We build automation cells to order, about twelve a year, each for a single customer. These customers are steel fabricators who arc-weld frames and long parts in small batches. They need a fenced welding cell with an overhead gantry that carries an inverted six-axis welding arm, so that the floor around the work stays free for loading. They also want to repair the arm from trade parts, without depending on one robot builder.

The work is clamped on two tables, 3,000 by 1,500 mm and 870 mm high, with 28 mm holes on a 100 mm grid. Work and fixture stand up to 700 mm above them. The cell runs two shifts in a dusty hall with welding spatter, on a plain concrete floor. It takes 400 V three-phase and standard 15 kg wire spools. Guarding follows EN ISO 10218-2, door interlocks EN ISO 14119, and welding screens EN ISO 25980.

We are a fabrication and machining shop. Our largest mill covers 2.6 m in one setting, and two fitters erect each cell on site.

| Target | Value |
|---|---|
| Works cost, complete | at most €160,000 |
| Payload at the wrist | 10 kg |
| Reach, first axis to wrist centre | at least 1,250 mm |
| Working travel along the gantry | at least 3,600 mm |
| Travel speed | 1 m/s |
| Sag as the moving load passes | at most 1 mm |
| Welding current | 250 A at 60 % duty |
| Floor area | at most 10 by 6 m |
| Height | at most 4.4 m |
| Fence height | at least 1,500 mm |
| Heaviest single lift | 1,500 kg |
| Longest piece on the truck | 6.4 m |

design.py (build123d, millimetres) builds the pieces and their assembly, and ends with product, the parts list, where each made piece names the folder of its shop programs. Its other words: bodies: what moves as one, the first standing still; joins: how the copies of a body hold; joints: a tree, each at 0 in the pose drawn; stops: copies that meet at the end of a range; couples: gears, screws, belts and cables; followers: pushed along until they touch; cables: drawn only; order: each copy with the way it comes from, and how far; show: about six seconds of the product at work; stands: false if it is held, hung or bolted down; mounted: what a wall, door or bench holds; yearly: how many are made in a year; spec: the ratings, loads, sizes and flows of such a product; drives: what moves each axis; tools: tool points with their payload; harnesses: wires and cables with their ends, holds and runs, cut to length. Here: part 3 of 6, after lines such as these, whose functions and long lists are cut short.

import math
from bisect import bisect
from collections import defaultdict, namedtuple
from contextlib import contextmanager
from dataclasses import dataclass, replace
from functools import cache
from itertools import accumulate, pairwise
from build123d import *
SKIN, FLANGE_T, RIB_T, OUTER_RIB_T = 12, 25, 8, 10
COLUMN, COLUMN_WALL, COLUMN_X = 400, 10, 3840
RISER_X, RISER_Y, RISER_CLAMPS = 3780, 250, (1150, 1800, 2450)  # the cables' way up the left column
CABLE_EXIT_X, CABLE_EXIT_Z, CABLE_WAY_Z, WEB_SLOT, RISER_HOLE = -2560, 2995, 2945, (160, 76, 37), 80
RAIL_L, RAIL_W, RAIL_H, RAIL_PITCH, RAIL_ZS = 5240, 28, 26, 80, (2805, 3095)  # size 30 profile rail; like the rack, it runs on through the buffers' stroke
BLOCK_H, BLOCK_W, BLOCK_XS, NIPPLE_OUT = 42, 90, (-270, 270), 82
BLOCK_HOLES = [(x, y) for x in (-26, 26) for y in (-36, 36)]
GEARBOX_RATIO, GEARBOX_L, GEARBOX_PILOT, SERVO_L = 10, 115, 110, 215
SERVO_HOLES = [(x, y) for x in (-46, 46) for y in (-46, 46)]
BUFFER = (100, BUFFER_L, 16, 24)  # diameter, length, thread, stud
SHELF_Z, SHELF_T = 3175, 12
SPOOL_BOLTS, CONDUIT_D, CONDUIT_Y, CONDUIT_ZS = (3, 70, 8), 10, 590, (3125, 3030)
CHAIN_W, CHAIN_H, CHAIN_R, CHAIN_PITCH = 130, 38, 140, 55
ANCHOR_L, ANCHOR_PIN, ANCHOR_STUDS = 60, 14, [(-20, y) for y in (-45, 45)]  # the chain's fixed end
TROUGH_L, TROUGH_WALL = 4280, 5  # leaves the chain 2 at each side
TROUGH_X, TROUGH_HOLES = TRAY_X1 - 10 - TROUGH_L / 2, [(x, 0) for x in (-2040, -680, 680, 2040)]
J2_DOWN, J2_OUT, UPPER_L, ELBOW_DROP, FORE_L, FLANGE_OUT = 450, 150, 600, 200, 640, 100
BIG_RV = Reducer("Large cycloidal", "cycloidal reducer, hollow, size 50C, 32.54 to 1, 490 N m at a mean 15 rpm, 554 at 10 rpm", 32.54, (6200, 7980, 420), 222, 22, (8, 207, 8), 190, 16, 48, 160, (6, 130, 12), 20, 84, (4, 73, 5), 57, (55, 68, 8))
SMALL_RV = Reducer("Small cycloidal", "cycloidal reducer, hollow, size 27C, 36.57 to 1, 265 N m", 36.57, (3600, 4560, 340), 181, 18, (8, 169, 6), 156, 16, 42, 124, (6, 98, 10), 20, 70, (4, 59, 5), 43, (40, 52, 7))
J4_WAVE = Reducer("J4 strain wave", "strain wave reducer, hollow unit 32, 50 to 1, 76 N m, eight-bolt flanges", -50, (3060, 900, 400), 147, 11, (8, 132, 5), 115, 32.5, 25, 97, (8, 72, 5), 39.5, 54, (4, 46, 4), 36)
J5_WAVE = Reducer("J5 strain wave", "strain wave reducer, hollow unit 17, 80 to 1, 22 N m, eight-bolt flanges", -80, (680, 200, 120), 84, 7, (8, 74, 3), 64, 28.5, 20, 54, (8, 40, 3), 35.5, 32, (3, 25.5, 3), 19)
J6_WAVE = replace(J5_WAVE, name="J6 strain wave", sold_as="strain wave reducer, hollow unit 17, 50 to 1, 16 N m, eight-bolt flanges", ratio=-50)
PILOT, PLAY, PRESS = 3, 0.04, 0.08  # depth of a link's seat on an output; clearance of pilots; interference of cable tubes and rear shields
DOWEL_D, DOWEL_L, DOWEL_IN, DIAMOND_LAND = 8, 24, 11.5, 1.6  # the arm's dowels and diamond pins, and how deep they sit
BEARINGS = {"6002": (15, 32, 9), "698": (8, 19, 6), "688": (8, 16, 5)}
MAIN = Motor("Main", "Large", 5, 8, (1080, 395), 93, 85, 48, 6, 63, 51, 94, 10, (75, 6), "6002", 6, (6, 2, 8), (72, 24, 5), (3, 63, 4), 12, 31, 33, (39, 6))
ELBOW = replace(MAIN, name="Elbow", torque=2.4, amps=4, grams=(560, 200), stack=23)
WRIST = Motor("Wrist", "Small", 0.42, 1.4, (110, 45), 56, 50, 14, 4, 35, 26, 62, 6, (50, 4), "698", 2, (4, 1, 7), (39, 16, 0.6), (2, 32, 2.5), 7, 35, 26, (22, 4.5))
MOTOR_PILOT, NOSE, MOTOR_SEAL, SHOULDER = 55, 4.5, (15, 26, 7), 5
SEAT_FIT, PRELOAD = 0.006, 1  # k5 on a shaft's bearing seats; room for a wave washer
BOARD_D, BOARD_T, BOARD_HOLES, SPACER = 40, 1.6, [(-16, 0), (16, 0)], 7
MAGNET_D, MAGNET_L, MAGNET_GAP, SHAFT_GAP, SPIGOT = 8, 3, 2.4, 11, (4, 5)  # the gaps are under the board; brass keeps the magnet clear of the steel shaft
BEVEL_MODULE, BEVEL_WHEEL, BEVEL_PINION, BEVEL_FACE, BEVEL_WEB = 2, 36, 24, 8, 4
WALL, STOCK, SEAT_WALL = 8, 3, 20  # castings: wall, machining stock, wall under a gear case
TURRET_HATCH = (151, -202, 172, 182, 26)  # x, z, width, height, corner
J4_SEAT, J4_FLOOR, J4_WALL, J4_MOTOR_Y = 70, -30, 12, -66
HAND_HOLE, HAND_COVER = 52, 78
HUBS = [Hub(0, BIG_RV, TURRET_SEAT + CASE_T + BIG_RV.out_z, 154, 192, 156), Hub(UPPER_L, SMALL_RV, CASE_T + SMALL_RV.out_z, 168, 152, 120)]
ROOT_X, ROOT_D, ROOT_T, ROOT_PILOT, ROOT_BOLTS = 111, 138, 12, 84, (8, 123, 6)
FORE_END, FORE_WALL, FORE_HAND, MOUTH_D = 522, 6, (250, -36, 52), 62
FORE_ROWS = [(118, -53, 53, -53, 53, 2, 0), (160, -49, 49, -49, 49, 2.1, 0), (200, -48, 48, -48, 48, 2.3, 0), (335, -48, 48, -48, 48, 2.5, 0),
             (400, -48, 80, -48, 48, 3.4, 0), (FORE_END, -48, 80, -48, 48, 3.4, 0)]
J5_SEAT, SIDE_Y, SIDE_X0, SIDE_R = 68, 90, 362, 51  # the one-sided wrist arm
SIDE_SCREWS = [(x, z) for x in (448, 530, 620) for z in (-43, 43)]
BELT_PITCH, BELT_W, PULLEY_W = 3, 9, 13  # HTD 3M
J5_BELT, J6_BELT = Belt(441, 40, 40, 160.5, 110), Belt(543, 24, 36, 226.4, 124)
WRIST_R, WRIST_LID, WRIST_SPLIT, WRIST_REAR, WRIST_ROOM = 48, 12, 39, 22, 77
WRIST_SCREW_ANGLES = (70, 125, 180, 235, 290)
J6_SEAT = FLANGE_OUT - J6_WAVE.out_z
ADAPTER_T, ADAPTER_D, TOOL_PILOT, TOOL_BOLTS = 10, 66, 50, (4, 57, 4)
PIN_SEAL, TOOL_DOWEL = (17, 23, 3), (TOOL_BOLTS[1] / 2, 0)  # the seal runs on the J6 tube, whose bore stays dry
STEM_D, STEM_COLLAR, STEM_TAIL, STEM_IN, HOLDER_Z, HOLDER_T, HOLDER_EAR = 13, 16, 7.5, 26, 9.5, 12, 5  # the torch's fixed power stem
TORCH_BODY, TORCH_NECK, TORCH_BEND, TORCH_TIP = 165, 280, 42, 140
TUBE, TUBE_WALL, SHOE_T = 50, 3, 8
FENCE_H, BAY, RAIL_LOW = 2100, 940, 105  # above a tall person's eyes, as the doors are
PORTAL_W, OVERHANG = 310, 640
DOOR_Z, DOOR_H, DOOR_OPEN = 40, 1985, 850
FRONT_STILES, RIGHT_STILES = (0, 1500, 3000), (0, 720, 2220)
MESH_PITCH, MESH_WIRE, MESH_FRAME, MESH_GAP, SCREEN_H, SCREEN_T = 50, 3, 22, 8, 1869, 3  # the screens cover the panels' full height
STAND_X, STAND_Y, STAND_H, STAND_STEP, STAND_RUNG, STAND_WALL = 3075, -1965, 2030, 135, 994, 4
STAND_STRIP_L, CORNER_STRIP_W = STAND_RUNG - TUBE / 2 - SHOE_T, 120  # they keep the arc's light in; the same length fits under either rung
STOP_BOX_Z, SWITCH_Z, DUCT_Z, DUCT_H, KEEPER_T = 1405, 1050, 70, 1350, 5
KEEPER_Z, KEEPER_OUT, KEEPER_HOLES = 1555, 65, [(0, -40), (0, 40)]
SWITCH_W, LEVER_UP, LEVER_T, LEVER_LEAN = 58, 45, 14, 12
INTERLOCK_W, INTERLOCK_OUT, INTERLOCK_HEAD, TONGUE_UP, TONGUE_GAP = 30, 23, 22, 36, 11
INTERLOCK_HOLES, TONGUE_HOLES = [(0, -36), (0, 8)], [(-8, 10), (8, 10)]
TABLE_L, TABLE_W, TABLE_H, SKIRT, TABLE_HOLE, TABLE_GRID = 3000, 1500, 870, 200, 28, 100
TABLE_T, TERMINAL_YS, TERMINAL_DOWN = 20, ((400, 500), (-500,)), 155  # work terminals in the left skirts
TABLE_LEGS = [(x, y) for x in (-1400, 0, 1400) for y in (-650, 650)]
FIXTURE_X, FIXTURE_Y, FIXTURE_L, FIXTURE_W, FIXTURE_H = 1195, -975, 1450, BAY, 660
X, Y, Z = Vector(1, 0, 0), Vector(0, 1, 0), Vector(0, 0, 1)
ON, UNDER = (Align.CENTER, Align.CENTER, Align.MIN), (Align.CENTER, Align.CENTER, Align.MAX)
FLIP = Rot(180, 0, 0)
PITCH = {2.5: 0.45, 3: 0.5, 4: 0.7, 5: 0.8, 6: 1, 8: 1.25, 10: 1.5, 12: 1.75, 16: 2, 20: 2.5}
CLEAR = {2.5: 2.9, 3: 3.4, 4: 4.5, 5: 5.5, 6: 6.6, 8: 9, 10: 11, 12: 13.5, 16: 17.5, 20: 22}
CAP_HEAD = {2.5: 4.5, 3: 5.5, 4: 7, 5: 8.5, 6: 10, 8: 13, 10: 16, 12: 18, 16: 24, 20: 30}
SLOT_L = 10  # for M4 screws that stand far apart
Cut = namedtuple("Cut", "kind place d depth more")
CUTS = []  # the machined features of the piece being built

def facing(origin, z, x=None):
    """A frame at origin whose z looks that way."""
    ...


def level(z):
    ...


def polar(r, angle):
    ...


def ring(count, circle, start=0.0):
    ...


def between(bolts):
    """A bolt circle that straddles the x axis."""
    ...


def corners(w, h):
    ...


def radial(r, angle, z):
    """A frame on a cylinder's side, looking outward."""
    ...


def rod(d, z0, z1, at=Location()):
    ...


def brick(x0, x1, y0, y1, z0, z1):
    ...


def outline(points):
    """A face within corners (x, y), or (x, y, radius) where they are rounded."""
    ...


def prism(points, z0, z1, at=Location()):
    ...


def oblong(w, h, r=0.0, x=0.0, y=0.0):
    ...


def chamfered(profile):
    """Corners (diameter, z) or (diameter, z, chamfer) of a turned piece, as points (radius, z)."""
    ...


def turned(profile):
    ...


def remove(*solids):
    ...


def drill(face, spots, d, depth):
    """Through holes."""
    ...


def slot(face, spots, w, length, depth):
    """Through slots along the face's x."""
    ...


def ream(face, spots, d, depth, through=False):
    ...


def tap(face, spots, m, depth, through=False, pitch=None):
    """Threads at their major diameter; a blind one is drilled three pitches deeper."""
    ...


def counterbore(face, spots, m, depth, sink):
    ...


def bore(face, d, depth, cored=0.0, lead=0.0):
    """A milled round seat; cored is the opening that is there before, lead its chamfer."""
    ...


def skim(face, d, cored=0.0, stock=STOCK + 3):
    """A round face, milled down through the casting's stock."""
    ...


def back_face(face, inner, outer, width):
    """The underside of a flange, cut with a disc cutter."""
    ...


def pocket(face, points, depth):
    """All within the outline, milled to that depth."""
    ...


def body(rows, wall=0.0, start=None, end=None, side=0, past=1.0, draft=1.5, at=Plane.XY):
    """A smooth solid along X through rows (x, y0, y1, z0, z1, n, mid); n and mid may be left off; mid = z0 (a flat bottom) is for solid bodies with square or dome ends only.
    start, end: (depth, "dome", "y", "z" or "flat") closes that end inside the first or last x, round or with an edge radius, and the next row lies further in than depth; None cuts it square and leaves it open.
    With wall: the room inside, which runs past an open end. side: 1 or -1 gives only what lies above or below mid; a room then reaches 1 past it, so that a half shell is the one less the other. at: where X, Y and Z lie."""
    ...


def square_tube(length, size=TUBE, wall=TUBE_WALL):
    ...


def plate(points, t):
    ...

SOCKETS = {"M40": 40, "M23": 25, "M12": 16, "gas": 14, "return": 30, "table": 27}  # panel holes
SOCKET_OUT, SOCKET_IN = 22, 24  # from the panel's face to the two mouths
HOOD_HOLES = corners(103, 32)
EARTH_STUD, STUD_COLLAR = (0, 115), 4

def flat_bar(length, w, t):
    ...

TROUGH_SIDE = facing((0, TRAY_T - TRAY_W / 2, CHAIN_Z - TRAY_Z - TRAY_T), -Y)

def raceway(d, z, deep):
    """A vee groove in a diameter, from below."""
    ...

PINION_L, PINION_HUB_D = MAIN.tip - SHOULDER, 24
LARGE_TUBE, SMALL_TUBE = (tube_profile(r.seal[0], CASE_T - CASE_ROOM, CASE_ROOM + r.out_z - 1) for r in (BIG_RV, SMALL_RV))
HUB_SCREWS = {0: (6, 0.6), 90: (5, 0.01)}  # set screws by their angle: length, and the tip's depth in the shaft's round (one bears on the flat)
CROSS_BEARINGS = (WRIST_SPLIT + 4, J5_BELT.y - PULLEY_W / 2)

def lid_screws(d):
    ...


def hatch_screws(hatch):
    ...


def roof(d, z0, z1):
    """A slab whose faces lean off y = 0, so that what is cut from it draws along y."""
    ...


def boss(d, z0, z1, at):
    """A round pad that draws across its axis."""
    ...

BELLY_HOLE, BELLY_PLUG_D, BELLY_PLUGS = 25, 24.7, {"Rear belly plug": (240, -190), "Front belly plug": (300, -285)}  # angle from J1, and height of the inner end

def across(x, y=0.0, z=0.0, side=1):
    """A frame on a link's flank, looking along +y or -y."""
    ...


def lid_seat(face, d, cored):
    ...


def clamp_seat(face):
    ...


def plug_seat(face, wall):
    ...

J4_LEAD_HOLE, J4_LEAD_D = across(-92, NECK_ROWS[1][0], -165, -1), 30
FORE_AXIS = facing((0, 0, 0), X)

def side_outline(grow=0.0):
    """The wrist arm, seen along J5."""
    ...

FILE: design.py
def forearm_pads():
    x, seat, lid = FORE_HAND
    h = SIDE_R + 1
    drafted = prism([(J5_SEAT + 2, -h), (SIDE_Y + STOCK, -h), (SIDE_Y + STOCK + 1.4, 0), (SIDE_Y + STOCK, h), (J5_SEAT + 2, h), (J5_SEAT + 0.6, 0)], 0, 800, FORE_AXIS)
    return [prism(side_outline(), 0, 120, across(0)) & drafted, boss(94, J5_SEAT - STOCK, SIDE_Y - 5, across(FORE_L)), boss(HAND_COVER, lid - 24, lid + STOCK, across(x)),
            boss(24, seat - 9, seat + STOCK, across(x)), boss(ROOT_D, ROOT_X - STOCK, ROOT_X + ROOT_T + 2, FORE_AXIS)]


def forearm_prints():
    x, _, lid = FORE_HAND
    return [rod(ROOT_PILOT - 2 * STOCK, ROOT_X - 60, ROOT_X + 30, FORE_AXIS), rod(MOUTH_D, FORE_END - 20, FORE_END + 50, FORE_AXIS), rod(HAND_HOLE, 10, lid + 35, across(x)),
            *[rod(WRIST.od - 2, 50, SIDE_Y + 35, across(FORE_L - belt.centres)) for belt in (J5_BELT, J6_BELT)]]


@cache
def forearm_outside():
    return (body(FORE_ROWS, end=(8, "flat")) & FORE_AXIS * roof(210, 0, FORE_END - 3.1)).fuse(*forearm_pads())


@cache
def forearm_core():
    return body(FORE_ROWS, FORE_WALL, end=(8, "flat")).cut(*forearm_pads()).fuse(*forearm_prints())


def make_forearm():
    with BuildPart() as arm:
        add(forearm_outside())
        remove(forearm_core())
        root, side, seat = facing((ROOT_X, 0, 0), -X), across(0, SIDE_Y), across(FORE_L, J5_SEAT, side=-1)
        skim(root, ROOT_D + 6, ROOT_PILOT - 2 * STOCK)
        bore(root, ROOT_PILOT, PILOT + 1, ROOT_PILOT - 2 * STOCK, 0.5)
        drill(root, between(ROOT_BOLTS), CLEAR[6], ROOT_T)
        back_face(root * level(-ROOT_T), 111, ROOT_D + 2, 6)
        pocket(side * level(5), side_outline(11), 5)
        for belt in (J5_BELT, J6_BELT):
            motor = across(FORE_L - belt.centres, SIDE_Y)
            bore(motor, WRIST.od + 5, 24, WRIST.od - 2, 0.5)
            tap(motor, corners(WRIST.bolts[0], WRIST.bolts[0]), 4, 12)
        tap(side, SIDE_SCREWS, 4, 10)
        skim(seat, 96, stock=5)
        bore(seat, J5_WAVE.body, SIDE_Y - J5_SEAT + 1, lead=0.5)
        tap(seat, between(J5_WAVE.bolts), 3, 10)
        x, clamp, lid = FORE_HAND
        lid_seat(across(x, lid), HAND_COVER, HAND_HOLE)
        clamp_seat(across(x, clamp))
    return arm.part


# ---------------------------------------------------------------- wrist and torch
J5_OUT = J5_SEAT - J5_WAVE.out_z
WRIST_SCREWS = [polar(43.3, a) for a in WRIST_SCREW_ANGLES]
WRIST_PLATE = [(13, WRIST_SPLIT - 2), (WRIST_ROOM - PLAY, WRIST_SPLIT - 2, 0.5), (WRIST_ROOM - PLAY, WRIST_SPLIT), (2 * WRIST_R, WRIST_SPLIT, 0.3), (2 * WRIST_R, J5_OUT + PILOT, 1),
               (J5_WAVE.out_d, J5_OUT + PILOT, 0.5), (J5_WAVE.out_d, J5_OUT), (16, J5_OUT, 0.3), (16, CROSS_BEARINGS[0]), (13, CROSS_BEARINGS[0])]


def make_wrist_plate():
    """z runs along J5, from the wrist's centre."""
    with BuildPart() as disc:
        add(turned(WRIST_PLATE))
        counterbore(level(WRIST_SPLIT - 2) * FLIP, ring(*J5_WAVE.out_bolts[:2]), 3, J5_OUT - WRIST_SPLIT + 2, 5)
        tap(level(WRIST_SPLIT) * FLIP, WRIST_SCREWS, 4, J5_OUT + PILOT - WRIST_SPLIT, through=True)
    return disc.part


WRIST_BLOCK = (-WRIST_R, J6_SEAT, -44, WRIST_SPLIT, -WRIST_R, WRIST_R)
WRIST_GLAND, WRIST_PORT = (WRIST_ROOM + 2.8, 0.8), across(37, WRIST_BLOCK[2] + 2, side=-1)  # for an O-ring of 1, and the grease plug


def contour(face, points, depth):
    """All outside the outline, milled to that depth."""
    CUTS.append(Cut("contour", face, 0, depth, points))
    remove(prism(oblong(400, 400), -depth, 0, face) - prism(points, -depth, 0, face))


def make_wrist_body():
    r, front, split, lid = WRIST_R, FORE_AXIS * level(J6_SEAT), across(0, WRIST_SPLIT), across(0, WRIST_LID, side=-1)
    low = WRIST_BLOCK[2]
    with BuildPart() as wrist:
        add(brick(*WRIST_BLOCK))
        bore(split, *WRIST_GLAND)
        bore(split * level(-WRIST_GLAND[1]), WRIST_ROOM, WRIST_SPLIT - WRIST_LID - 4 - WRIST_GLAND[1], lead=0.3)  # the bevel wheel's room
        plug_seat(WRIST_PORT, 15)
        drill(split, WRIST_SCREWS, CLEAR[4], WRIST_SPLIT - WRIST_LID)
        contour(split, [(-r, -r, r - 0.1), (J6_SEAT, -r), (J6_SEAT, r), (-r, r, r - 0.1)], WRIST_SPLIT - WRIST_LID + 1)
        pocket(lid * level(WRIST_LID - low), oblong(r + WRIST_REAR + 12, 2 * r + 24, 0, (WRIST_REAR - r - 12) / 2), WRIST_LID - low)  # open to the torch cable
        bore(front, J6_WAVE.body, J6_WAVE.depth + 1, lead=0.5)
        bore(front * level(-J6_WAVE.depth - 1), 55, J6_SEAT - WRIST_REAR - J6_WAVE.depth - 5)
        bore(FORE_AXIS * level(WRIST_REAR + 4), PIN_SEAL[1], 5)
        tap(front, between(J6_WAVE.bolts), 3, 10)
        contour(front, [(low, -r, r - 3), (WRIST_SPLIT, -r), (WRIST_SPLIT, r), (low, r, r - 3)], J6_SEAT - WRIST_REAR + 1)
    return wrist.part


TOOL_FLANGE = [(PIN_SEAL[0], 0, 0.5), (J6_WAVE.out_d, 0), (J6_WAVE.out_d, -PILOT, 0.5), (ADAPTER_D, -PILOT, 0.5), (ADAPTER_D, ADAPTER_T, 0.5), (TOOL_PILOT, ADAPTER_T, 0.3), (TOOL_PILOT, ADAPTER_T - 2), (PIN_SEAL[0], ADAPTER_T - 2, 0.5)]
J6_TUBE = [(STEM_D + 1, WRIST_REAR - FLANGE_OUT, 0.3), (PIN_SEAL[0] + PRESS / 2, WRIST_REAR - FLANGE_OUT, 0.7), (PIN_SEAL[0] + PRESS / 2, ADAPTER_T - 2, 0.5), (STEM_D + 1, ADAPTER_T - 2, 0.3)]


def make_tool_flange():
    with BuildPart() as flange:
        add(turned(TOOL_FLANGE))
        counterbore(level(ADAPTER_T - 2), ring(*J6_WAVE.out_bolts[:2]), 3, ADAPTER_T - 2, 4)
        tap(level(ADAPTER_T), between(TOOL_BOLTS), 4, 7.2)
        ream(level(ADAPTER_T), [TOOL_DOWEL], 3, 5)
    return flange.part


def make_j6_tube():
    return revolved(J6_TUBE)


HOLDER_BLOCK = (-13, WRIST_LID, -46, 46, HOLDER_Z, HOLDER_Z + HOLDER_T)
HOLDER_NOSE = radial(-HOLDER_BLOCK[0], 180, HOLDER_Z + HOLDER_T / 2)


def make_stem_holder():
    """A bridge under two of the wrist's screws; z runs along J6, from the wrist's centre."""
    nose, foot, _, end, _, top = HOLDER_BLOCK
    along, out = WRIST_SCREWS[0]
    with BuildPart() as holder:
        add(brick(*HOLDER_BLOCK))
        for side in (-1, 1):
            ear = facing((foot - HOLDER_EAR, side * out, along), -X)
            pocket(facing((nose, side * end, along), -X), oblong(2 * (end + nose), 44), foot - HOLDER_EAR - nose)
            drill(ear, [(0, 0)], CLEAR[4], HOLDER_EAR)
        tap(HOLDER_NOSE, [(0, 0)], 4, 6, through=True)
        bore(level(top), STEM_COLLAR, HOLDER_T + 0.5, lead=0.3)
    return holder.part


def make_torch_stem():
    """Copper in an insulating sleeve. It stands still: wire and gas pass through it, and the torch turns on it with a sliding contact and a gas seal."""
    tip = FLANGE_OUT + ADAPTER_T + STEM_IN - 1
    return revolved([(5, STEM_TAIL), (22, STEM_TAIL, 1), (22, HOLDER_Z), (STEM_COLLAR - PLAY, HOLDER_Z), (STEM_COLLAR - PLAY, WRIST_REAR - 1), (STEM_D - PLAY, WRIST_REAR - 1), (STEM_D - PLAY, tip, 1), (5, tip)])


NOZZLE = level(TORCH_NECK) * Rot(-TORCH_BEND, 0, 0)


def make_torch():
    with BuildPart() as torch:
        add(turned([(0, STEM_IN), (STEM_D, STEM_IN), (STEM_D, -1.8, 0.5), (TOOL_PILOT - PLAY, -1.8, 0.4), (TOOL_PILOT - PLAY, 0), (ADAPTER_D, 0), (ADAPTER_D, 6, 1), (48, 6), (48, 44),
                    (56, 48), (56, 62), (50, 65), (56, 68), (56, 78), (50, 81), (56, 84), (56, 122), (42, 134), (40, TORCH_BODY - 12), (24, TORCH_BODY), (0, TORCH_BODY)]))  # breakaway mount and body
        with BuildLine() as neck:
            FilletPolyline((0, 0, TORCH_BODY - 5), (0, 0, TORCH_NECK), (NOZZLE * level(60)).position, radius=60)
        with BuildSketch(Plane.XY.offset(TORCH_BODY - 5)):
            Circle(9)
        sweep(path=neck.line)
        add(NOZZLE * turned([(0, 55), (22, 55), (27, 60), (27, 84), (24, 86), (24, 112), (18, TORCH_TIP - 8), (15, TORCH_TIP - 8), (15, 112), (7, 112), (6, TORCH_TIP - 6), (1.2, TORCH_TIP - 6), (1.2, TORCH_TIP), (0, TORCH_TIP)]))  # nozzle, tip and wire
        drill(level(6), between(TOOL_BOLTS), CLEAR[4], 6)
        slot(level(6), [TOOL_DOWEL], 3 + PLAY, 4.5, 6)  # the pilot centres it, and the dowel only clocks it
        remove(*[rod(8, 20, TORCH_BODY, Pos(*spot)) for spot in between(TOOL_BOLTS)])  # flutes for the key
    return torch.part


# ---------------------------------------------------------------- covers
COVER_T, GASKET_T, GASKET_GAP = 5, 1, 0.8  # a gasket, free and squeezed


def round_cover(d):
    with BuildPart() as cover:
        Cylinder(d / 2, COVER_T, align=ON)
        fillet(cover.edges().sort_by(Axis.Z)[-1], 2.5)
        add(turned([(0, COVER_T), (d - 26, COVER_T), (d - 40, COVER_T + 3), (0, COVER_T + 3)]))
        remove(turned([(0, 0), (d - 32, 0), (d - 46, COVER_T), (0, COVER_T)]), *[rod(CLEAR[4], 0, COVER_T, Pos(*spot)) for spot in lid_screws(d)])
    return cover.part


def make_shoulder_cover():
    return round_cover(HUBS[0].d)


def make_elbow_hub_cover():
    return round_cover(HUBS[1].d)


def make_hand_hole_cover():
    return round_cover(HAND_COVER)


def make_motor_hatch():
    _, _, w, h, r = TURRET_HATCH
    with BuildPart() as hatch:
        add(plate(oblong(w, h, r), COVER_T))
        fillet(hatch.edges().group_by(Axis.Z)[-1], 4)
        remove(prism(oblong(w - 46, h - 46, 30), 0, 2), *[rod(CLEAR[4], 0, COVER_T, Pos(*spot)) for spot in hatch_screws(TURRET_HATCH)])
        add([brick(k - 1.5, k + 1.5, 28 - h / 2, h / 2 - 28, -8, 2) for k in (-25, 25)] + [brick(28 - w / 2, w / 2 - 28, k - 1.5, k + 1.5, -8, 2) for k in (-25, 25)])  # ribs
    return hatch.part


def make_belt_cover():
    """x as on the forearm; z = 0 lies on the wrist arm."""
    high, hub = J6_BELT.y + PULLEY_W / 2 + 5 - SIDE_Y, Pos(FORE_L, 0)
    wells = [(x, z + math.copysign(6, z)) for x, z in SIDE_SCREWS]
    with BuildPart() as cover:
        add(plate(side_outline(), high))
        chamfer(cover.edges().group_by(Axis.Z)[-1], 12)
        add(hub * turned([(0, high - 1), (62, high - 1), (52, high + 6), (0, high + 6)]))
        with BuildPart(mode=Mode.SUBTRACT) as room:
            add(plate(side_outline(-2.5), high - 2.5))
            chamfer(room.edges().group_by(Axis.Z)[-1], 10.6)
            add(rod(48, 0, high + 3.5, hub))
            remove(*[prism(oblong(15, 27, 7, *well), 0, high) for well in wells])
        remove(*[prism(oblong(10, 22, 4.5, *well), COVER_T, high) for well in wells])
        remove(*[rod(CLEAR[4], 0, COVER_T, Pos(*spot)) for spot in SIDE_SCREWS])
    return cover.part


HATCH_W, HATCH_H, HATCH_R = TURRET_HATCH[2:]
# Outside, opening (each a diameter or an outline) and screw holes
GASKETS = {**{f"{name} gasket": (d, d - 26, lid_screws(d)) for name, d in (("Shoulder cover", HUBS[0].d), ("Elbow hub cover", HUBS[1].d), ("Hand hole cover", HAND_COVER))},
           "Motor hatch gasket": (oblong(HATCH_W, HATCH_H, HATCH_R), oblong(HATCH_W - 44, HATCH_H - 34, 30), hatch_screws(TURRET_HATCH)),
           "Belt cover gasket": (side_outline(), [(x, math.copysign(SIDE_R - 13, z), 30) for x, z, _ in side_outline(-7)], SIDE_SCREWS)}

def make_gasket(outside, opening, spots):
    with BuildPart() as gasket:
        for shape, mode in ((outside, Mode.ADD), (opening, Mode.SUBTRACT)):
            add(plate(shape, GASKET_T) if isinstance(shape, list) else rod(shape, 0, GASKET_T), mode=mode)
        drill(level(GASKET_T), spots, CLEAR[4], GASKET_T)
    return gasket.part


def make_riser_bush():
    return revolved([(RISER_HOLE - 10, -FLANGE_T, 2), (RISER_HOLE - 0.2, -FLANGE_T, 1), (RISER_HOLE - 0.2, 0), (RISER_HOLE + 8, 0), (RISER_HOLE + 8, 3), (RISER_HOLE - 10, 3, 2)])


def make_tube_bush():
    d = LARGE_TUBE[0][0]
    return revolved([(d - 5, -10, 1), (d + 0.4, -10, 0.5), (d + 0.4, 0), (d + 4, 0), (d + 4, 3, 1), (d - 5, 3, 2)])


def make_edge_trim():
    w, h, r = WEB_SLOT
    with BuildPart() as trim:
        add([prism(oblong(w, h, r), -SKIN, 0), *[prism(oblong(w + 4, h + 4, r + 2), z, z + 2) for z in (0, -SKIN - 2)]])
        remove(prism(oblong(w - 6, h - 6, r - 3), -SKIN - 2, 2))
    return trim.part


def make_grommet(hole, wall, bore_d):
    return revolved([(bore_d, -wall - 2, 1), (hole + 4, -wall - 2, 1), (hole + 4, -wall), (hole, -wall), (hole, 0), (hole + 14, 0), (hole + 14, 3, 1.5), (bore_d, 3, 1)])


def make_mouth_grommet():
    with BuildPart() as grommet:
        add([make_grommet(MOUTH_D, FORE_WALL, MOUTH_D - 6), rod(MOUTH_D, 1, 2.5)])
        remove(rod(16, 0, 3), *[prism(oblong(MOUTH_D - 8, 0.5), 0, 3, Rot(0, 0, a)) for a in (0, 60, 120)])
    return grommet.part


BUNDLES = {"supply": 43, "base": 24, "turret": 22, "upper arm": 22, "elbow": 22, "forearm": 9, "conduit": CONDUIT_D, "eye": CONDUIT_D + 6}  # what each clamp closes on; the conduit slides in the eye
CLAMP_STEMS = {"supply": RISER_Y - COLUMN / 2, "turret": 62, "upper arm": 26, "elbow": 46, "forearm": 16, "conduit": 63, "eye": 63}


def make_cable_clamp(where):
    """A cushioned clamp on an M6 stud; the cables run along x."""
    d, stem = BUNDLES[where], CLAMP_STEMS[where]
    with BuildPart() as clamp:
        add([rod(6, -8, 0), prism(ring(6, 11.5), 0, stem - d / 2), rod(d + 7, -8, 8, facing((0, 0, stem), X))])
        remove(rod(d, -8, 8, facing((0, 0, stem), X)))
    return clamp.part


# ---------------------------------------------------------------- fence, doors and stand
def make_fence_post():
    return square_tube(FENCE_H - SHOE_T)


def make_fence_rail():
    return square_tube(BAY - TUBE)


def make_corner_strip():
    """Closes the slot between two runs of the fence"""
    return flat_bar(FENCE_H - RAIL_LOW, CORNER_STRIP_W, TUBE_WALL)


def make_post_shoe():
    with BuildPart() as shoe:
        add(plate(oblong(110, 162, 8, 0, -14), SHOE_T))
        drill(level(SHOE_T), [*[(x, y) for x in (-32, 32) for y in (-70, 48)], (0, 0)], 12, SHOE_T)  # M10 anchors, and the post's drain
    return shoe.part


def make_tube_cap():
    return plate(oblong(TUBE - 2, TUBE - 2, 6), TUBE_WALL)


def make_portal_arm():
    return square_tube(PORTAL_W - TUBE)


def make_portal_overhang():
    return square_tube(OVERHANG)


def make_door_stile():
    return square_tube(DOOR_H - 2 * TUBE)


def make_front_door_rail():
    return square_tube(FRONT_STILES[-1] + TUBE)


def make_side_door_rail():
    return square_tube(RIGHT_STILES[-1] + TUBE)


TRACK, TRACK_SPARE, DOOR_STOP_H, DOOR_BUFFER, DOOR_BUFFER_Z = 20, 100, 125, (40, 30, 8, 20), 120
ROLLER_GROOVE = TRACK + 1.2  # room for the paint, and for two rollers that are welded on out of line
KEEPER_GAP, MAGNET_T, MAGNET_Z, STRIKER_Z = 4, 6, 820, 1160


def door_track(stiles):
    length = stiles[-1] + DOOR_OPEN + TRACK_SPARE
    with BuildPart() as track:
        add(flat_bar(length, TRACK, TRACK))
        drill(level(TRACK), [(k * (length - 150) / 8, 0) for k in range(-4, 5)], 8.5, TRACK)  # bonded anchor pins, set flush
    return track.part


def make_front_door_track():
    return door_track(FRONT_STILES)


def make_side_door_track():
    return door_track(RIGHT_STILES)


def make_door_stop():
    with BuildPart() as stop:
        add(flat_bar(DOOR_STOP_H, TRACK, TRACK))
        tap(level(TRACK), [(DOOR_BUFFER_Z - TRACK - DOOR_STOP_H / 2, 0)], DOOR_BUFFER[2], TRACK, through=True)
    return stop.part


def make_door_striker():
    """It swings the switch's lever as the door shuts; x toward the stand and y outward, from the stile's middle."""
    return plate([(-19, TUBE / 2), (19, TUBE / 2), (26, 36), (64, 36, 3), (64, 60, 3), (-19, 60, 15)], KEEPER_T)


def make_tongue_bracket():
    """It stands out from the door's stile; the tongue's middle is the origin"""
    with BuildPart() as bracket:
        add(plate(oblong(2 * (INTERLOCK_OUT - KEEPER_GAP), 36, 0, 0, 6), KEEPER_T))
        tap(level(KEEPER_T), TONGUE_HOLES, 4, KEEPER_T, through=True)
    return bracket.part


def make_door_tongue():
    """The interlock's coded key"""
    with BuildPart() as tongue:
        add([plate(oblong(28, 18, 2, 0, 7.5), 2), brick(-7, 7, -1.5, 1.5, 0, TONGUE_GAP + 20)])
        remove(brick(-4, 4, -2, 2, TONGUE_GAP + 9, TONGUE_GAP + 16))
        drill(level(2), TONGUE_HOLES, CLEAR[4], 2)
    return tongue.part


def make_door_magnet():
    return revolved([(0, -6), (4, -6), (4, 0), (43, 0), (43, MAGNET_T, 1), (0, MAGNET_T)])


def make_door_roller():
    """A grooved tandem roller in its housing, under the door's rail"""
    with BuildPart() as roller:
        add(brick(-60, 60, -18, 18, 26, DOOR_Z))
        for x in (-35, 35):
            add(across(x, 0, 28) * turned([(0, -16), (22, -16), (22, 16), (0, 16)]))
            add([rod(34, ROLLER_GROOVE / 2, ROLLER_GROOVE / 2 + 6, across(x, 0, 22, side)) for side in (-1, 1)])
        remove(brick(-70, 70, -ROLLER_GROOVE / 2, ROLLER_GROOVE / 2, 0, TRACK))
    return roller.part


def make_door_guide():
    """Three soft-tyred rollers on a plate under a portal's arm; each is set to the door in a slot"""
    gap = FENCE_H - TUBE - DOOR_Z - DOOR_H
    with BuildPart() as guide:
        add([brick(-22, 22, -72, 72, -6, 0), brick(-16, 16, -20, 20, -14, 0), rod(22, -16, 16, across(0, 0, 11.2 - gap))])
        for y in (-49.2, 49.2):
            add([rod(14, -gap - 10, 0, Pos(0, y)), Pos(0, y) * turned([(0, -gap - 44), (48, -gap - 44, 5), (48, -gap - 4, 5), (0, -gap - 4)])])
    return guide.part


def make_mesh_panel(opening, height):
    """Welded mesh in a frame with two bars, and lugs that reach the posts; centred in x, y up from the opening's sill."""
    w, y0, y1, f, wire = opening / 2 - MESH_GAP, MESH_GAP, height - MESH_GAP, MESH_FRAME, MESH_WIRE / 2
    bars = [(-w, w, y - f / 2, y + f / 2) for y in (y0 + f / 2, height / 3, 2 * height / 3, y1 - f / 2)]
    bars += [(x - f / 2, x + f / 2, y0, y1) for x in [f / 2 - w, w - f / 2] + [0] * (opening > BAY)]
    count = int((w - f - 10) / MESH_PITCH + 0.5)
    with BuildPart() as panel:
        add([brick(*bar, -10, 10) for bar in bars])
        add([brick(side * (opening / 2 - 18) - 18, side * (opening / 2 - 18) + 18, y - 22, y + 22, 4, 22) for side in (-1, 1) for y in (220, height - 220)])
        add([brick(x - wire, x + wire, y0 + 1, y1 - 1, 0.1, MESH_WIRE) for x in ((k + 0.5) * MESH_PITCH for k in range(-count, count))]
            + [brick(1 - w, w - 1, y - wire, y + wire, -MESH_WIRE, -0.1) for y in (k * height / 39 for k in range(1, 39) if k % 13)])
        tap(mesh_back(height), screen_holes(opening), 6, 12)
    return panel.part


def mesh_back(height):
    """The middle of a panel's top edge, looking into the cell, with y down."""
    return Pos(0, height - MESH_GAP, -10) * FLIP


def screen_holes(opening):
    return [(side * (opening / 2 - MESH_GAP - MESH_FRAME / 2), y) for side in (-1, 1) for y in (30, SCREEN_H / 2, SCREEN_H - 30)]


def make_screen(opening):
    with BuildPart() as screen:
        add(brick(2 - opening / 2, opening / 2 - 2, 0, SCREEN_H, 0, SCREEN_T))  # it also covers the gaps beside the panel
        drill(level(SCREEN_T), screen_holes(opening), CLEAR[6], SCREEN_T)
    return screen.part


STAND_LEGS = [(0, 0), (-STAND_STEP, 0), (0, STAND_STEP)]
DEVICE_HOLES, SWITCH_HOLES = [(0, -20), (0, 20)], [(-9, 0), (9, 0)]
STOP_BUTTON, RESET_BUTTON = Pos(-60, 0, 66), Pos(-108, 0, 60)


def make_stand_plate():
    with BuildPart() as foot:
        add(plate(oblong(300, 300, 15, -25, 25), SHOE_T))
        drill(level(SHOE_T), [(95, -95), (-145, -95), (95, 145), (-145, 145), *STAND_LEGS], 12, SHOE_T)  # anchors and drains
    return foot.part


def stand_leg(*devices):
    with BuildPart() as leg:
        add(square_tube(STAND_H - SHOE_T, wall=STAND_WALL))
        for way, z, spots in devices:
            tap(facing(way * (TUBE / 2) + Z * (z - SHOE_T), way), spots, 4, STAND_WALL, through=True)
    return leg.part


DUCT_HOLES = [(0, 200), (0, DUCT_H - 200)]


def make_stand_corner_leg():
    return stand_leg((-Y, STOP_BOX_Z, DEVICE_HOLES), (X, DUCT_Z, DUCT_HOLES))


def make_stand_door_leg():
    with BuildPart() as leg:
        add(stand_leg((-Y, SWITCH_Z, SWITCH_HOLES), *[(way, MAGNET_Z, [(0, 0)]) for way in (X, -X)]))
        drill(across(0, -TUBE / 2, SWITCH_Z + LEVER_UP - SHOE_T, -1), [(0, 0)], 12, TUBE)
        tap(across(0, TUBE / 2, KEEPER_Z - SHOE_T), KEEPER_HOLES, 6, STAND_WALL, through=True)
    return leg.part


def make_stand_rung():
    return square_tube(STAND_STEP - TUBE)


def make_stand_strip():
    """Closes the slot between two legs, under each rung"""
    return flat_bar(STAND_STRIP_L, STAND_STEP - TUBE, TUBE_WALL)


def make_door_keeper():
    with BuildPart() as keeper:
        add(plate(oblong(160, 150, 8, KEEPER_OUT - 5), KEEPER_T))
        drill(level(KEEPER_T), KEEPER_HOLES, CLEAR[6], KEEPER_T)
    return keeper.part


def make_stop_box():
    """z = 0 lies on the stand; the box reaches to -x, and its gland points to +x."""
    with BuildPart() as box:
        add(plate(oblong(150, 72, 6, -55), 56))
        fillet(box.edges().group_by(Axis.Z)[-1], 3)
        add([rod(22, 20, 42, facing((0, 0, 28), X)), rod(30, -10, 0, STOP_BUTTON), rod(29, -4, 0, RESET_BUTTON)])
        remove(prism(oblong(152, 74, 7, -55), 42, 43) - prism(oblong(148, 70, 5, -55), 42, 43))  # the lid's seam
        counterbore(level(56), DEVICE_HOLES, 4, 56, 52)
    return box.part


def make_stop_button():
    return revolved([(0, 0), (22, 0), (22, 9), (40, 11), (40, 22, 4), (0, 25)])


def make_reset_button():
    return revolved([(0, 0), (24, 0), (24, 8, 2), (0, 8)])


LEVER_PIVOT = Pos(0, LEVER_UP, 20)
INNER_LEVER = level(-LEVER_PIVOT.position.Z - TUBE - 2 - LEVER_T)


def switch_side(hand):
    """Where the interlock lies on a lever switch, with y up."""
    return facing((hand * SWITCH_W / 2, 0, INTERLOCK_OUT), X * hand, Z * -hand)


def make_door_switch():
    with BuildPart() as switch:
        add(plate(oblong(SWITCH_W, 112, 5), 42))
        remove(brick(-34, 34, 28, 57, 19.9, 20.1 + LEVER_T), rod(10.1, -20, 0, LEVER_PIVOT))
        add(rod(20, 56, 72, facing((0, 0, 22), -Y)))
        counterbore(level(42), SWITCH_HOLES, 4, 42, 4)
        for hand in (-1, 1):
            tap(switch_side(hand), INTERLOCK_HOLES, 4, 11)
    return switch.part


def make_inner_lever():
    with BuildPart() as lever:
        add(plate(oblong(26, 150, 10, 0, 65), LEVER_T))
        drill(level(LEVER_T), [(0, 0)], 10, LEVER_T)
        tap(facing((0, -10, LEVER_T / 2), -Y), [(0, 0)], 5, 6, through=True)
    return lever.part


def make_door_switch_lever():
    """Its spindle runs through the stand's leg to a second lever inside."""
    with BuildPart() as lever:
        add([plate(oblong(26, 150, 10, 0, 65), LEVER_T), rod(10, INNER_LEVER.position.Z, 0)])
    return lever.part


def make_door_interlock():
    """z = 0 lies on the lever switch, and y is up."""
    with BuildPart() as case:
        add([plate(oblong(INTERLOCK_W, 72, 2, 0, INTERLOCK_HEAD - 36), INTERLOCK_W), rod(20, 50, 72, facing((0, 0, INTERLOCK_W / 2), -Y))])
        counterbore(level(INTERLOCK_W), INTERLOCK_HOLES, 4, INTERLOCK_W, 4)
    return case.part


def make_interlock_head():
    """The tongue turns a cam in it, which forces both contacts open as the door leaves."""
    with BuildPart() as head:
        add(plate(oblong(INTERLOCK_W, 28, 2, 0, INTERLOCK_HEAD + 14), INTERLOCK_W))
        remove(prism(oblong(17, 6, 0, 0, TONGUE_UP), 6, INTERLOCK_W))
    return head.part


def make_cable_duct():
    """z = 0 lies on the stand, and y is up."""
    with BuildPart() as duct:
        add(brick(-17, 17, 0, DUCT_H, 0, 34) - brick(-15, 15, 0, DUCT_H, 2, 32))
        remove(*[brick(-18, 18, y, y + 10, 10, 24) for y in range(15, DUCT_H - 20, 25)])
        drill(level(2), DUCT_HOLES[1:], CLEAR[4], 2)
        slot(Pos(*DUCT_HOLES[0], 2) * Rot(0, 0, 90), [(0, 0)], CLEAR[4], SLOT_L, 2)
        drill(level(34), DUCT_HOLES, 9, 2)
    return duct.part


# ---------------------------------------------------------------- tables and fixture
def make_welding_table():
    """z = 0 is its top."""
    t, g = TABLE_T, TABLE_GRID
    row = lambda length, shift=0: [k * g + g / 2 + shift - length / 2 for k in range(length // g - bool(shift))]
    pierced = lambda w, h, spots: Solid.extrude(Face(outline(oblong(w, h)).outer_wire(), [Wire.make_circle(TABLE_HOLE / 2, Plane((*spot, 0))) for spot in spots]), Z * -t)
    skirt = lambda length: pierced(length, SKIRT - t, [(u, v) for v, shift in ((-45, 0), (5, g / 2), (55, 0)) for u in row(length, shift)])
    with BuildPart() as table:
        add(pierced(TABLE_L, TABLE_W, [(x, y) for x in row(TABLE_L) for y in row(TABLE_W)]))
        add([facing(way * (half / 2) - Z * ((SKIRT + t) / 2), way, Z.cross(way)) * skirt(length) for way, half, length in ((X, TABLE_L, TABLE_W), (-X, TABLE_L, TABLE_W), (Y, TABLE_W, TABLE_L), (-Y, TABLE_W, TABLE_L))]
            + [prism(oblong(66, 66, 0, *spot), -SKIRT, -t) for spot in TABLE_LEGS])
        tap(level(-SKIRT) * FLIP, TABLE_LEGS, 20, 40)
    return table.part


def make_table_leg():
    top = TABLE_H - SKIRT
    with BuildPart() as leg:
        add(prism(oblong(80, 80, 8), 60, top))
        add([rod(20, top, top + 30), turned([(0, 0), (80, 0), (80, 12), (30, 30), (30, 60), (0, 60)])])  # stud, levelling foot
    return leg.part


def make_fixture_leg():
    return square_tube(FIXTURE_H)


def make_fixture_rail():
    return square_tube(FIXTURE_L - TUBE)


# ---------------------------------------------------------------- standard parts
BUTTON_HEAD = {3: 5.7, 4: 7.6, 6: 10.5, 8: 14}
WASHERS = {4: (4.3, 9, 0.8), 8: (8.4, 16, 1.6), 10: (10.5, 20, 2), 12: (13, 24, 2.5)}


def revolved(profile):
    with BuildPart() as piece:
        with BuildSketch(Plane.XZ):
            add(outline(chamfered(profile)))
        revolve(axis=Axis.Z)
    return piece.part


def make_cap_screw(m, length):
    with BuildPart() as screw:
        Cylinder(CAP_HEAD[m] / 2, m, align=ON)
        Cylinder(m / 2, length, align=UNDER)
        remove(prism(ring(6, 0.9 * m), 0.45 * m, m))
    return screw.part


def make_button_screw(m, length):
    d, h = BUTTON_HEAD[m], 0.55 * m
    with BuildPart() as screw:
        add(turned([(0, -length), (m, -length), (m, 0), (d, 0), (0.9 * d, 0.4 * h), (0.45 * d, h), (0, h)]))
        remove(prism(ring(6, 0.7 * m), 0.3 * h, h))
    return screw.part


def make_set_screw(m, length):
    with BuildPart() as screw:
        add(turned([(0, -length), (m, -length, m / 5), (m, 0), (0, 0)]))
        remove(prism(ring(6, 0.57 * m), -0.4 * length, 0))
    return screw.part


def make_nut(d, flats, height):
    with BuildPart() as nut:
        with BuildSketch():
            RegularPolygon(flats / 2, 6, major_radius=False)
            Circle(d / 2, mode=Mode.SUBTRACT)
        extrude(amount=height)
    return nut.part


def make_pin(d, length):
    return revolved([(0, 0), (d, 0, d / 16), (d, length, d / 16), (0, length)])


def make_diamond_pin():
    """Its head is relieved to two lands on y, so that its hole may lie 0.1 off along x"""
    r, land = DOWEL_D / 2, DIAMOND_LAND / 2
    waist = land + r * math.tan(math.radians(30))
    with BuildPart() as pin:
        add(make_pin(DOWEL_D - PLAY, DOWEL_L))
        remove(*[prism([(land, r), (waist, 0), (land, -r), (r, -r), (r, r)], DOWEL_IN, DOWEL_L, Rot(0, 0, turn)) for turn in (0, 180)])
    return pin.part


def make_magnet():
    return revolved([(0, 0), (MAGNET_D, 0), (MAGNET_D, MAGNET_L), (0, MAGNET_L)])  # magnetised across its diameter


def make_sleeve(inner, outer, length):
    return revolved([(inner, 0), (outer, 0), (outer, length), (inner, length)])


def make_wave_washer(size):
    d, outer, _ = BEARINGS[size]
    return make_sleeve(outer - round((outer - d) / 3), outer - 0.2, PRELOAD)


def ring_split(size, gap):
    d, outer, width = BEARINGS[size]
    split = d + 0.4 * (outer - d) + gap
    return [(split, 0), *raceway(split, width / 2, width / 6), (split, width)]


def make_inner_ring(size):
    d, _, width = BEARINGS[size]
    return revolved([(d, 0, 0.3), *ring_split(size, 0), (d, width, 0.3)])


def make_outer_ring(size):
    _, outer, width = BEARINGS[size]
    return revolved([(outer, 0, 0.3), (outer, width, 0.3), *ring_split(size, 0.1)[::-1]])


def make_lip_seal(d, outer, width):
    return revolved([(d + 2, 0), (outer, 0, 0.4), (outer, width, 0.4), (outer - 3, width), (outer - 3, 2), (d + 4, 2), (d + 3, width - 1), (d, width - 2)])


def make_pin_seal():
    d, outer, width = PIN_SEAL
    return revolved([(d + 2, 0), (outer, 0, 0.3), (outer, width, 0.3), (d + 2, width), (d, width - 1)])


def make_o_ring(d, cord):
    with BuildPart() as seal:
        Torus((d + cord) / 2, cord / 2)
    return seal.part


def make_earth_stud():
    with BuildPart() as stud:
        add(rod(6, -8, 16))
        add([prism(ring(6, 11.5), 0, STUD_COLLAR), rod(11, STUD_COLLAR + 1.2, STUD_COLLAR + 2), prism(ring(6, 11.5), STUD_COLLAR + 2, STUD_COLLAR + 7)])  # collar, washer, nut
    return stud.part


def make_arm_socket():
    with BuildPart() as socket:
        add([prism(oblong(113, 43, 4), 0, 4), prism(oblong(93, 43, 5), 4, SOCKET_OUT), prism(oblong(85, 35, 3), -SOCKET_IN, 0)])
        drill(level(4), HOOD_HOLES, CLEAR[4], 4)
    return socket.part


def make_bulkhead_socket(kind):
    d = SOCKETS[kind]
    return revolved([(0, -SOCKET_IN), (d, -SOCKET_IN, 0.5), (d, 0), (d + 8, 0), (d + 8, 4), (d, 4), (d, SOCKET_OUT, 0.5), (0, SOCKET_OUT)])


# ---------------------------------------------------------------- bill of pieces
WHITE, YELLOW, SAFETY, BLACK, GREY = "#dfe4e6 paint", "#d8bf2e paint", "#e6d312 paint", "#1b1c20 paint", "#3c3b45 paint"
ANODISED = "#1b1c20 anodised"
S355, S235, SHEET_STEEL, C45, ALLOY, ALU, A356 = "structural steel S355", "mild steel S235", "steel DC01", "steel C45", "alloy steel 42CrMo4", "aluminium 6061-T6", "aluminium A356"
BRASS, NITRILE = "brass C360", "rubber NBR"
PIECES = {}


def made(material, finish, *names):
    for name in names:
        PIECES[name] = {"folder": name.lower().replace(" ", "_"), "material": material, "finish": finish}


def bought(name, sold_as, material=None, finish=None, grams=None, threads=None, **more):
    PIECES[name] = {"bought": sold_as, **{k: v for k, v in dict(material=material, finish=finish, grams=grams, threads=threads, **more).items() if v}}
    return name


def threads(face, spots, d, depth, male=False, pitch=None):
    return [{"male": male, "d": d, "pitch": pitch or PITCH[d], "from": at(face, *spot), "to": at(face, *spot, -depth)} for spot in spots]


def hub_threads(z):
    return [thread for angle in HUB_SCREWS for thread in threads(radial(9, angle, z), CENTRE, 3, 6.5)]


def at(frame, x=0.0, y=0.0, z=0.0):
    return [round(v, 4) for v in (frame * Pos(x, y, z)).position]


def toward(frame, way=Z):
    return [round(v, 7) for v in (frame * Pos(Vector(way).normalized())).position - frame.position]


CENTRE = [(0, 0)]
made(S355, WHITE, "Base plate", "Column", "Foot gusset", "Knee plate", "Cap plate", "Riser cap plate", "Socket panel", "Head sole", "Head flange", "Head rib", "Beam chord", "Near web", "Far web",
     "Outer rib", "Short rib", "Cross rib", "Beam flange", "Flange packer", "Flange gusset", "Far gusset", "Rail pad", "Rack pad", "Buffer bracket", "Buffer gusset", "Limit flag", "Carriage plate", "Carriage deck", "Feeder cheek", "Spool cheek", "Deck gusset", "Shelf", "Tow post")
made(S355, "steel", "Diaphragm", "Long rib")
made(S355, SAFETY, "Post shoe")
made(SHEET_STEEL, WHITE, "Head hood", "Deck lid")
made(SHEET_STEEL, "#5b646e paint", "Feed tray", "Chain tray")
made(S235, BLACK, "Tray bracket", "Spatter guard", "Tow plate", "Door keeper", "Door striker", "Tongue bracket", "Drop catch", "Front door track", "Side door track", "Door stop")
made(S235, SAFETY, "Fence post", "Fence rail", "Tube cap", "Portal arm", "Portal overhang", "Door stile", "Front door rail", "Side door rail", "Stand plate", "Stand corner leg", "Stand door leg", "Stand rung", "Stand strip", "Corner strip", "Fixture leg", "Fixture rail")
made("cast iron", GREY, "Arm base")
made(A356, YELLOW, "Turret", "Upper arm", "Elbow housing", "Forearm")
made(ALU, ANODISED, "Main motor housing", "Elbow motor housing", "Wrist motor housing", "Wrist plate", "Wrist body", "Stem holder", "Tool flange", "Large cable tube", "Small cable tube", "J4 cable tube", "J6 tube")
made(ALU, YELLOW, "Large gear case", "Small gear case", "Forearm root")
made(ALU, GREY, "Base gear case")
made(S355, GREY, "Stop block")
made(C45, "bright steel", "Main motor shaft", "Elbow motor shaft", "Wrist motor shaft", "Cross shaft")
made(ALU, "aluminium", "Large rear shield", "Small rear shield")
made(BRASS, "brass", "Magnet holder")
made(ALLOY, "bright steel", "Travel pinion", "Motor pinion", "Large centre gear", "Small centre gear")
made("PA12", YELLOW, "Shoulder cover", "Elbow hub cover", "Hand hole cover", "Motor hatch", "Belt cover", *BELLY_PLUGS)
made(NITRILE, "black rubber", *GASKETS)
made("PA12", "#b32145 plastic", "Large motor cap", "Small motor cap")
made("FR4", "green board", "Encoder board")
made(S355, WHITE, "Buffer striker")

GUIDE = f"profile rail and carriage 30, flanged, {RAIL_L} in butted lengths, 38.7 kN"
GEARBOX, SERVO = f"planetary gearbox 115, {GEARBOX_RATIO} to 1, 125 N m, keyed shaft", "AC servo motor 2 kW 200 V 10 A, 9.5 N m, 3000 rpm, with 24 V brake of 12 N m and two-channel absolute encoder"
WELDER, STOP_STATION = "inverter welding power source 350 A, 400 V three-phase, with process module", "emergency stop station, 40 mm head, 2 NC, with reset button, 1 NO, 24 V 3 A"
bought("Profile rail", GUIDE, "bearing steel", "ground steel", 22950)
bought("Guide block", GUIDE, "bearing steel", "ground steel", 1090, threads(level(BLOCK_H), BLOCK_HOLES, 10, 16))
bought("Rack", "ground rack, module 3, 29 x 29, hardened, in butted lengths", C45, "blackened steel", 27100)
for name, kind, (d, length, m, stud), grams in (("Buffer", "cellular", BUFFER, 1050), ("Door buffer", "steel-faced", DOOR_BUFFER, 85)):
    bought(name, f"{kind} rubber buffer {d} x {length}, one stud M{m}", "rubber NR", "black rubber", grams, threads(Location(), CENTRE, m, stud, True))
CHAIN = f"energy chain {CHAIN_W} x {CHAIN_H}, radius {CHAIN_R}, with trough and end brackets"
bought("Energy chain", CHAIN, "PA6-GF30", "#20242e plastic", 3120)
bought("Chain trough", CHAIN, "aluminium", ANODISED, 7600, threads(TROUGH_SIDE, TROUGH_HOLES, 4, TROUGH_WALL))
bought("Chain anchor", CHAIN, "steel", "blackened steel", 1000, threads(Location(), ANCHOR_STUDS, 6, 14, True))
bought("Strain relief", "split cable clamp block for energy chains, seven ways", "PA6", "black plastic", 80)
bought("Gearbox housing", GEARBOX, "alloy steel", "blackened steel", 5600, threads(level(GEARBOX_L), SERVO_HOLES, 8, 18))
bought("Gearbox output", GEARBOX, "alloy steel", "bright steel", 2200)
bought("Gearbox input", GEARBOX, "alloy steel", "bright steel", 400)
bought("Travel motor", SERVO, "aluminium", BLACK, 8200)
bought("Travel motor rotor", SERVO, "steel", "bright steel", 2500)
bought("Welder module", WELDER, "steel", "#9c1b3c paint", 21000)
bought("Power source", WELDER, "steel", "#9c1b3c paint", 37000)
bought("Welder handles", WELDER, "PA6-GF30", "black plastic", 1600)
bought("Wire feeder", "four-roll wire feeder for robot arms, 42 V 5 A, with encoder and gas valve", "aluminium", BLACK, 2800)
bought("Spool hub", "braked hub for S300 wire spools, on a steel spindle with a three-bolt flange", "steel", "zinc steel", 1100, threads(FLIP, ring(*SPOOL_BOLTS[:2]), 8, 12) + threads(level(133), CENTRE, 16, 18, True))
bought("Spool nut", "hand nut M16 for spool hubs", "PA6-GF30", "black plastic", 60, threads(level(18), CENTRE, 16, 18))
bought("Wire spool", "spool S300 with 15 kg of welding wire 1.0", "steel", "copper", 15800)
bought("Battery box", "encoder battery box with one lithium D cell, 3.6 V, and a 0.5 A fuse", "ABS", "black plastic", 220)
bought("Cable entry", "split cable entry frame with clamping insert", "PA6", "black plastic", 90)
bought("Arm socket", "heavy-duty bulkhead connector, size 16B, 72 contacts, 250 V 10 A", "aluminium", "#8a8f94 paint", 260)
bought("Earth stud", "earth stud M6 with captive toothed lock washer and nut", "brass", "brass", 12, threads(Location(), CENTRE, 6, 8, True))
bought("Limit sensor", "inductive safety switch M18, two channels, 24 V", "brass", "nickel", 70, threads(Location(), CENTRE, 18, SHELF_T + 6, True, 1))
for kind, sold_as in {"M40": "M40 bulkhead connector, 600 V", "M23": "M23 bulkhead connector, 600 V", "M12": "M12 bulkhead connector, coded for its line", "gas": "bulkhead push-in fitting for 8 mm hose",
                      "return": "insulated feed-through terminal for welding cable, 400 A", "table": "brass work terminal for 28 mm table holes, 400 A"}.items():
    bought(f"Bulkhead {kind}", sold_as, "brass", "nickel", 5 * SOCKETS[kind], threads(Location(), CENTRE, SOCKETS[kind], SOCKET_IN, True, 1.5))
    bought(f"Bulkhead nut {kind}", f"lock nut M{SOCKETS[kind]} x 1.5", "brass", "nickel", SOCKETS[kind] / 2, threads(level(4), CENTRE, SOCKETS[kind], 4, pitch=1.5))
for r in (BIG_RV, SMALL_RV, J4_WAVE, J5_WAVE, J6_WAVE):
    bought(f"{r.name} housing", r.sold_as, "alloy steel", "blackened steel", 0.88 * r.grams[0])
    bought(f"{r.name} output bearing", r.sold_as, "bearing steel", "ground steel", 0.1 * r.grams[0])
    bought(f"{r.name} input bearing", r.sold_as, "bearing steel", "ground steel", 0.02 * r.grams[0])
    bought(f"{r.name} output", r.sold_as, "bearing steel", "blackened steel", r.grams[1], threads(level(r.out_z), ring(*r.out_bolts[:2]), r.out_bolts[2], 2 * r.out_bolts[2] + 2))
    bought(f"{r.name} input", r.sold_as, "alloy steel", "bright steel", r.grams[2], threads(level(-r.in_z) * FLIP, ring(*r.in_bolts[:2]), r.in_bolts[2], 2 * r.in_bolts[2] + 2))
for m in (MAIN, ELBOW, WRIST):
    kit = f"frameless servo motor {m.stator} x {m.stack}, bore {m.hub}, {m.torque} N m, 200 V {m.amps} A"
    brake = f"spring-applied brake with friction plate, {m.brake[2]} N m, 24 V, {m.brake[0]} x {m.brake[1]}"
    bought(f"{m.name} motor stator", kit, "electrical steel", "copper", m.grams[0])
    bought(f"{m.name} motor rotor", kit, "steel with magnets", "nickel", m.grams[1])
    bought(f"{m.frame} brake body", brake, S235, "zinc steel", 620 if m.frame == "Large" else 100, threads(level(m.brake[1]), BOARD_HOLES, 2.5, 9))
    bought(f"{m.frame} brake disc", brake, "steel", "blackened steel", 60 if m.frame == "Large" else 13)
bought("Large motor socket", "M17 hybrid socket, 4 power contacts of 600 V 14 A and 8 signal contacts, with sleeves", "brass", "nickel", 25, threads(Location(), CENTRE, 16, 8, True, 1.5))
bought("Earth screw", "earth screw M2.5 with captive toothed washer and solder tag", "brass", "nickel", 0.6, threads(Location(), CENTRE, 2.5, 4, True))
bought("Socket nut", "lock nut M16 x 1.5", "brass", "nickel", 3, threads(level(2.8), CENTRE, 16, 2.8, pitch=1.5))
bought("Small motor socket", "Micro-Fit 2x6 panel socket, 600 V 5 A", "PA6", "black plastic", 2)
for name, teeth, grams, tapped in (("J4 bevel wheel", BEVEL_WHEEL, 225, None), ("J6 bevel pinion", BEVEL_PINION, 130, None), ("J6 bevel wheel", BEVEL_WHEEL, 210, hub_threads(32)),
                                   ("J4 bevel pinion", BEVEL_PINION, 170, threads(radial(PINION_HUB_D / 2, 90, -J4_MOTOR_Y - SHOULDER - 6), CENTRE, 5, 7))):
    bought(name, f"zerol bevel gear, module {BEVEL_MODULE}, {teeth} teeth, hardened and ground, bored for {name[:2]}", C45, "bright steel", grams, tapped)
for teeth in (J5_BELT.driver, J6_BELT.driver, J6_BELT.driven):
    bought(f"Pulley {teeth}T", f"timing pulley HTD 3M, {teeth} teeth, 9 mm belt, bore 7", "aluminium", "aluminium", teeth, hub_threads(PULLEY_W / 2 + 3))
bought("J5 input pulley", "timing pulley HTD 3M, 40 teeth, 9 mm belt, flange bore 16", "aluminium", "aluminium", 32)
for name, belt in (("J5 belt", J5_BELT), ("J6 belt", J6_BELT)):
    bought(name, f"timing belt round-tooth 3 mm, 9 wide, endless, {belt.length} long", "rubber", "black rubber", belt.length / 50, flexible=True)
bought("Welding torch", "robot MIG torch 350 A for endless rotation, with breakaway switch and bent neck", "brass", "#17171b plastic", 1900)
bought("Torch stem", f"insulated power stem {STEM_D} for endless-rotation torches, 350 A", "copper", "copper", 130)
for where, d in BUNDLES.items():
    if where in CLAMP_STEMS:
        bought(f"Cable clamp {where}", f"cushioned cable clamp {d} on an M6 stud, {CLAMP_STEMS[where]:g} high", "steel", "zinc steel", round(0.5 * CLAMP_STEMS[where] + d), threads(Location(), CENTRE, 6, 8, True))
bought("Mouth grommet", f"slit diaphragm grommet for a {MOUTH_D} hole, whose flaps follow the cable", "rubber CR", "black rubber", 18)
bought("Riser bush", f"split rubber cable bush for an {RISER_HOLE} hole", "rubber CR", "black rubber", 45)
bought("Tube bush", f"rubber end bush for a tube of {LARGE_TUBE[0][0]} bore", "rubber CR", "black rubber", 7)
bought("Edge trim", f"rubber edge trim for {SKIN} mm plate, cut to length", "rubber EPDM", "black rubber", 30)
bought("Lead grommet", f"split rubber grommet for a {J4_LEAD_D} hole", "rubber CR", "black rubber", 8)
bought("Supply grommet", f"split rubber grommet for a {J4_LEAD_D} hole, bore 22", "rubber CR", "black rubber", 5)
MESHES = {"Fence mesh": (BAY - TUBE, FENCE_H - RAIL_LOW - 2 * TUBE), "Wide door mesh": (FRONT_STILES[1] - TUBE, DOOR_H - 2 * TUBE), "Narrow door mesh": (RIGHT_STILES[1] - TUBE, DOOR_H - 2 * TUBE)}
for name, (opening, height) in MESHES.items():
    bought(name, f"framed welded mesh panel {opening} x {height}, 50 pitch", S235, "blackened steel", round(opening * height / 150, -2), threads(mesh_back(height), screen_holes(opening), 6, 12))
    bought(name.replace("mesh", "screen"), f"welding screen sheet EN ISO 25980, orange, {opening} x {SCREEN_H} x {SCREEN_T}", "PC", "#e08a14 plastic", round(6.7 * opening))
bought("Door roller", "grooved tandem gate roller, weld-on", S235, "blackened steel", 600)
bought("Door guide", "gate guide with three adjustable rollers, weld-on", S235, "#2f7a5a steel", 900)
bought("Stop box", STOP_STATION, "PC", "#ecc83c plastic", 300)
bought("Stop button", STOP_STATION, "PC", "#c0283c plastic", 20)
bought("Reset button", STOP_STATION, "PC", "black plastic", 10)
LEVER_SWITCH, INTERLOCK = "limit switch with long spring-return lever, makes at 20 degrees, 2 NO, 24 V 3 A", "tongue interlock switch, ISO 14119 type 2, 2 NC with direct opening, 24 V 3 A"
bought("Door switch", LEVER_SWITCH, "zinc", BLACK, 340, [thread for hand in (-1, 1) for thread in threads(switch_side(hand), INTERLOCK_HOLES, 4, 11)])
bought("Door switch lever", LEVER_SWITCH, "zinc", BLACK, 120)
bought("Inner lever", "switch lever 150, bore 10", "zinc", BLACK, 80, threads(facing((0, -10, LEVER_T / 2), -Y), CENTRE, 5, 6))
bought("Door interlock", INTERLOCK, "PBT-GF30", "#55595e plastic", 70)
bought("Interlock head", INTERLOCK, "PBT-GF30", "#a8282e plastic", 25)
bought("Door tongue", "angled tongue for interlock switches", "stainless steel 304", "stainless steel", 15)
bought("Door magnet", f"rubber-coated pot magnet 43 x {MAGNET_T}, stud M4, 90 N", "steel with magnets", "black rubber", 30, threads(Location(), CENTRE, 4, 6, True))
bought("Cable duct", f"slotted cable duct 34 x 34, {DUCT_H} long", "PVC", "#9fb0b8 plastic", 450)
bought("Welding table", f"welding table {TABLE_L} x {TABLE_W} x {SKIRT}, system 28", S355, "#55595a steel", 925000, threads(level(-SKIRT) * FLIP, TABLE_LEGS, 20, 40))
bought("Table leg", "welding table leg 670 with levelling foot", S235, "#7fb078 paint", 9000, threads(level(TABLE_H - SKIRT + 30), CENTRE, 20, 30, True))

# ---------------------------------------------------------------- placing, in the order of assembly
PLACES, BODIES, JOINS, STEPS, MOUNTED, NAMED = defaultdict(list), {"frame": []}, [], [[]], [], {}


def copy_of(piece, place, body):
    PLACES[piece].append(place)
    BODIES.setdefault(body, []).append(name := f"{piece}-{len(PLACES[piece])}")
    return name


def step(names, way, travel):
    STEPS[-1].append({"put": names, **({"from": list(way), "travel": travel} if way else {})})


def put(piece, place, body="frame", way=None, travel=40, **joins):
    """One copy in a step of its own. way: where it comes from, in its own frame; joins: kind=the copies that it is joined to."""
    name = copy_of(piece, place, body)
    step([name], way and toward(place, way), travel)
    JOINS.extend([name, other, kind] for kind, others in joins.items() for other in ([others] if isinstance(others, str) else others))
    return name


def put_unit(parts, place, way, travel):
    """The parts (piece, body) of one bought unit."""
    names = [copy_of(piece, place, body) for piece, body in parts]
    step(names, toward(place, way), travel)
    return names


@contextmanager
def aside(name, way=None, travel=40):
    """What is built on the bench, and then goes in as one."""
    STEPS.append([])
    yield
    steps = STEPS.pop()
    STEPS[-1].append({"group": name, "steps": steps})
    step(["@" + name], way, travel)
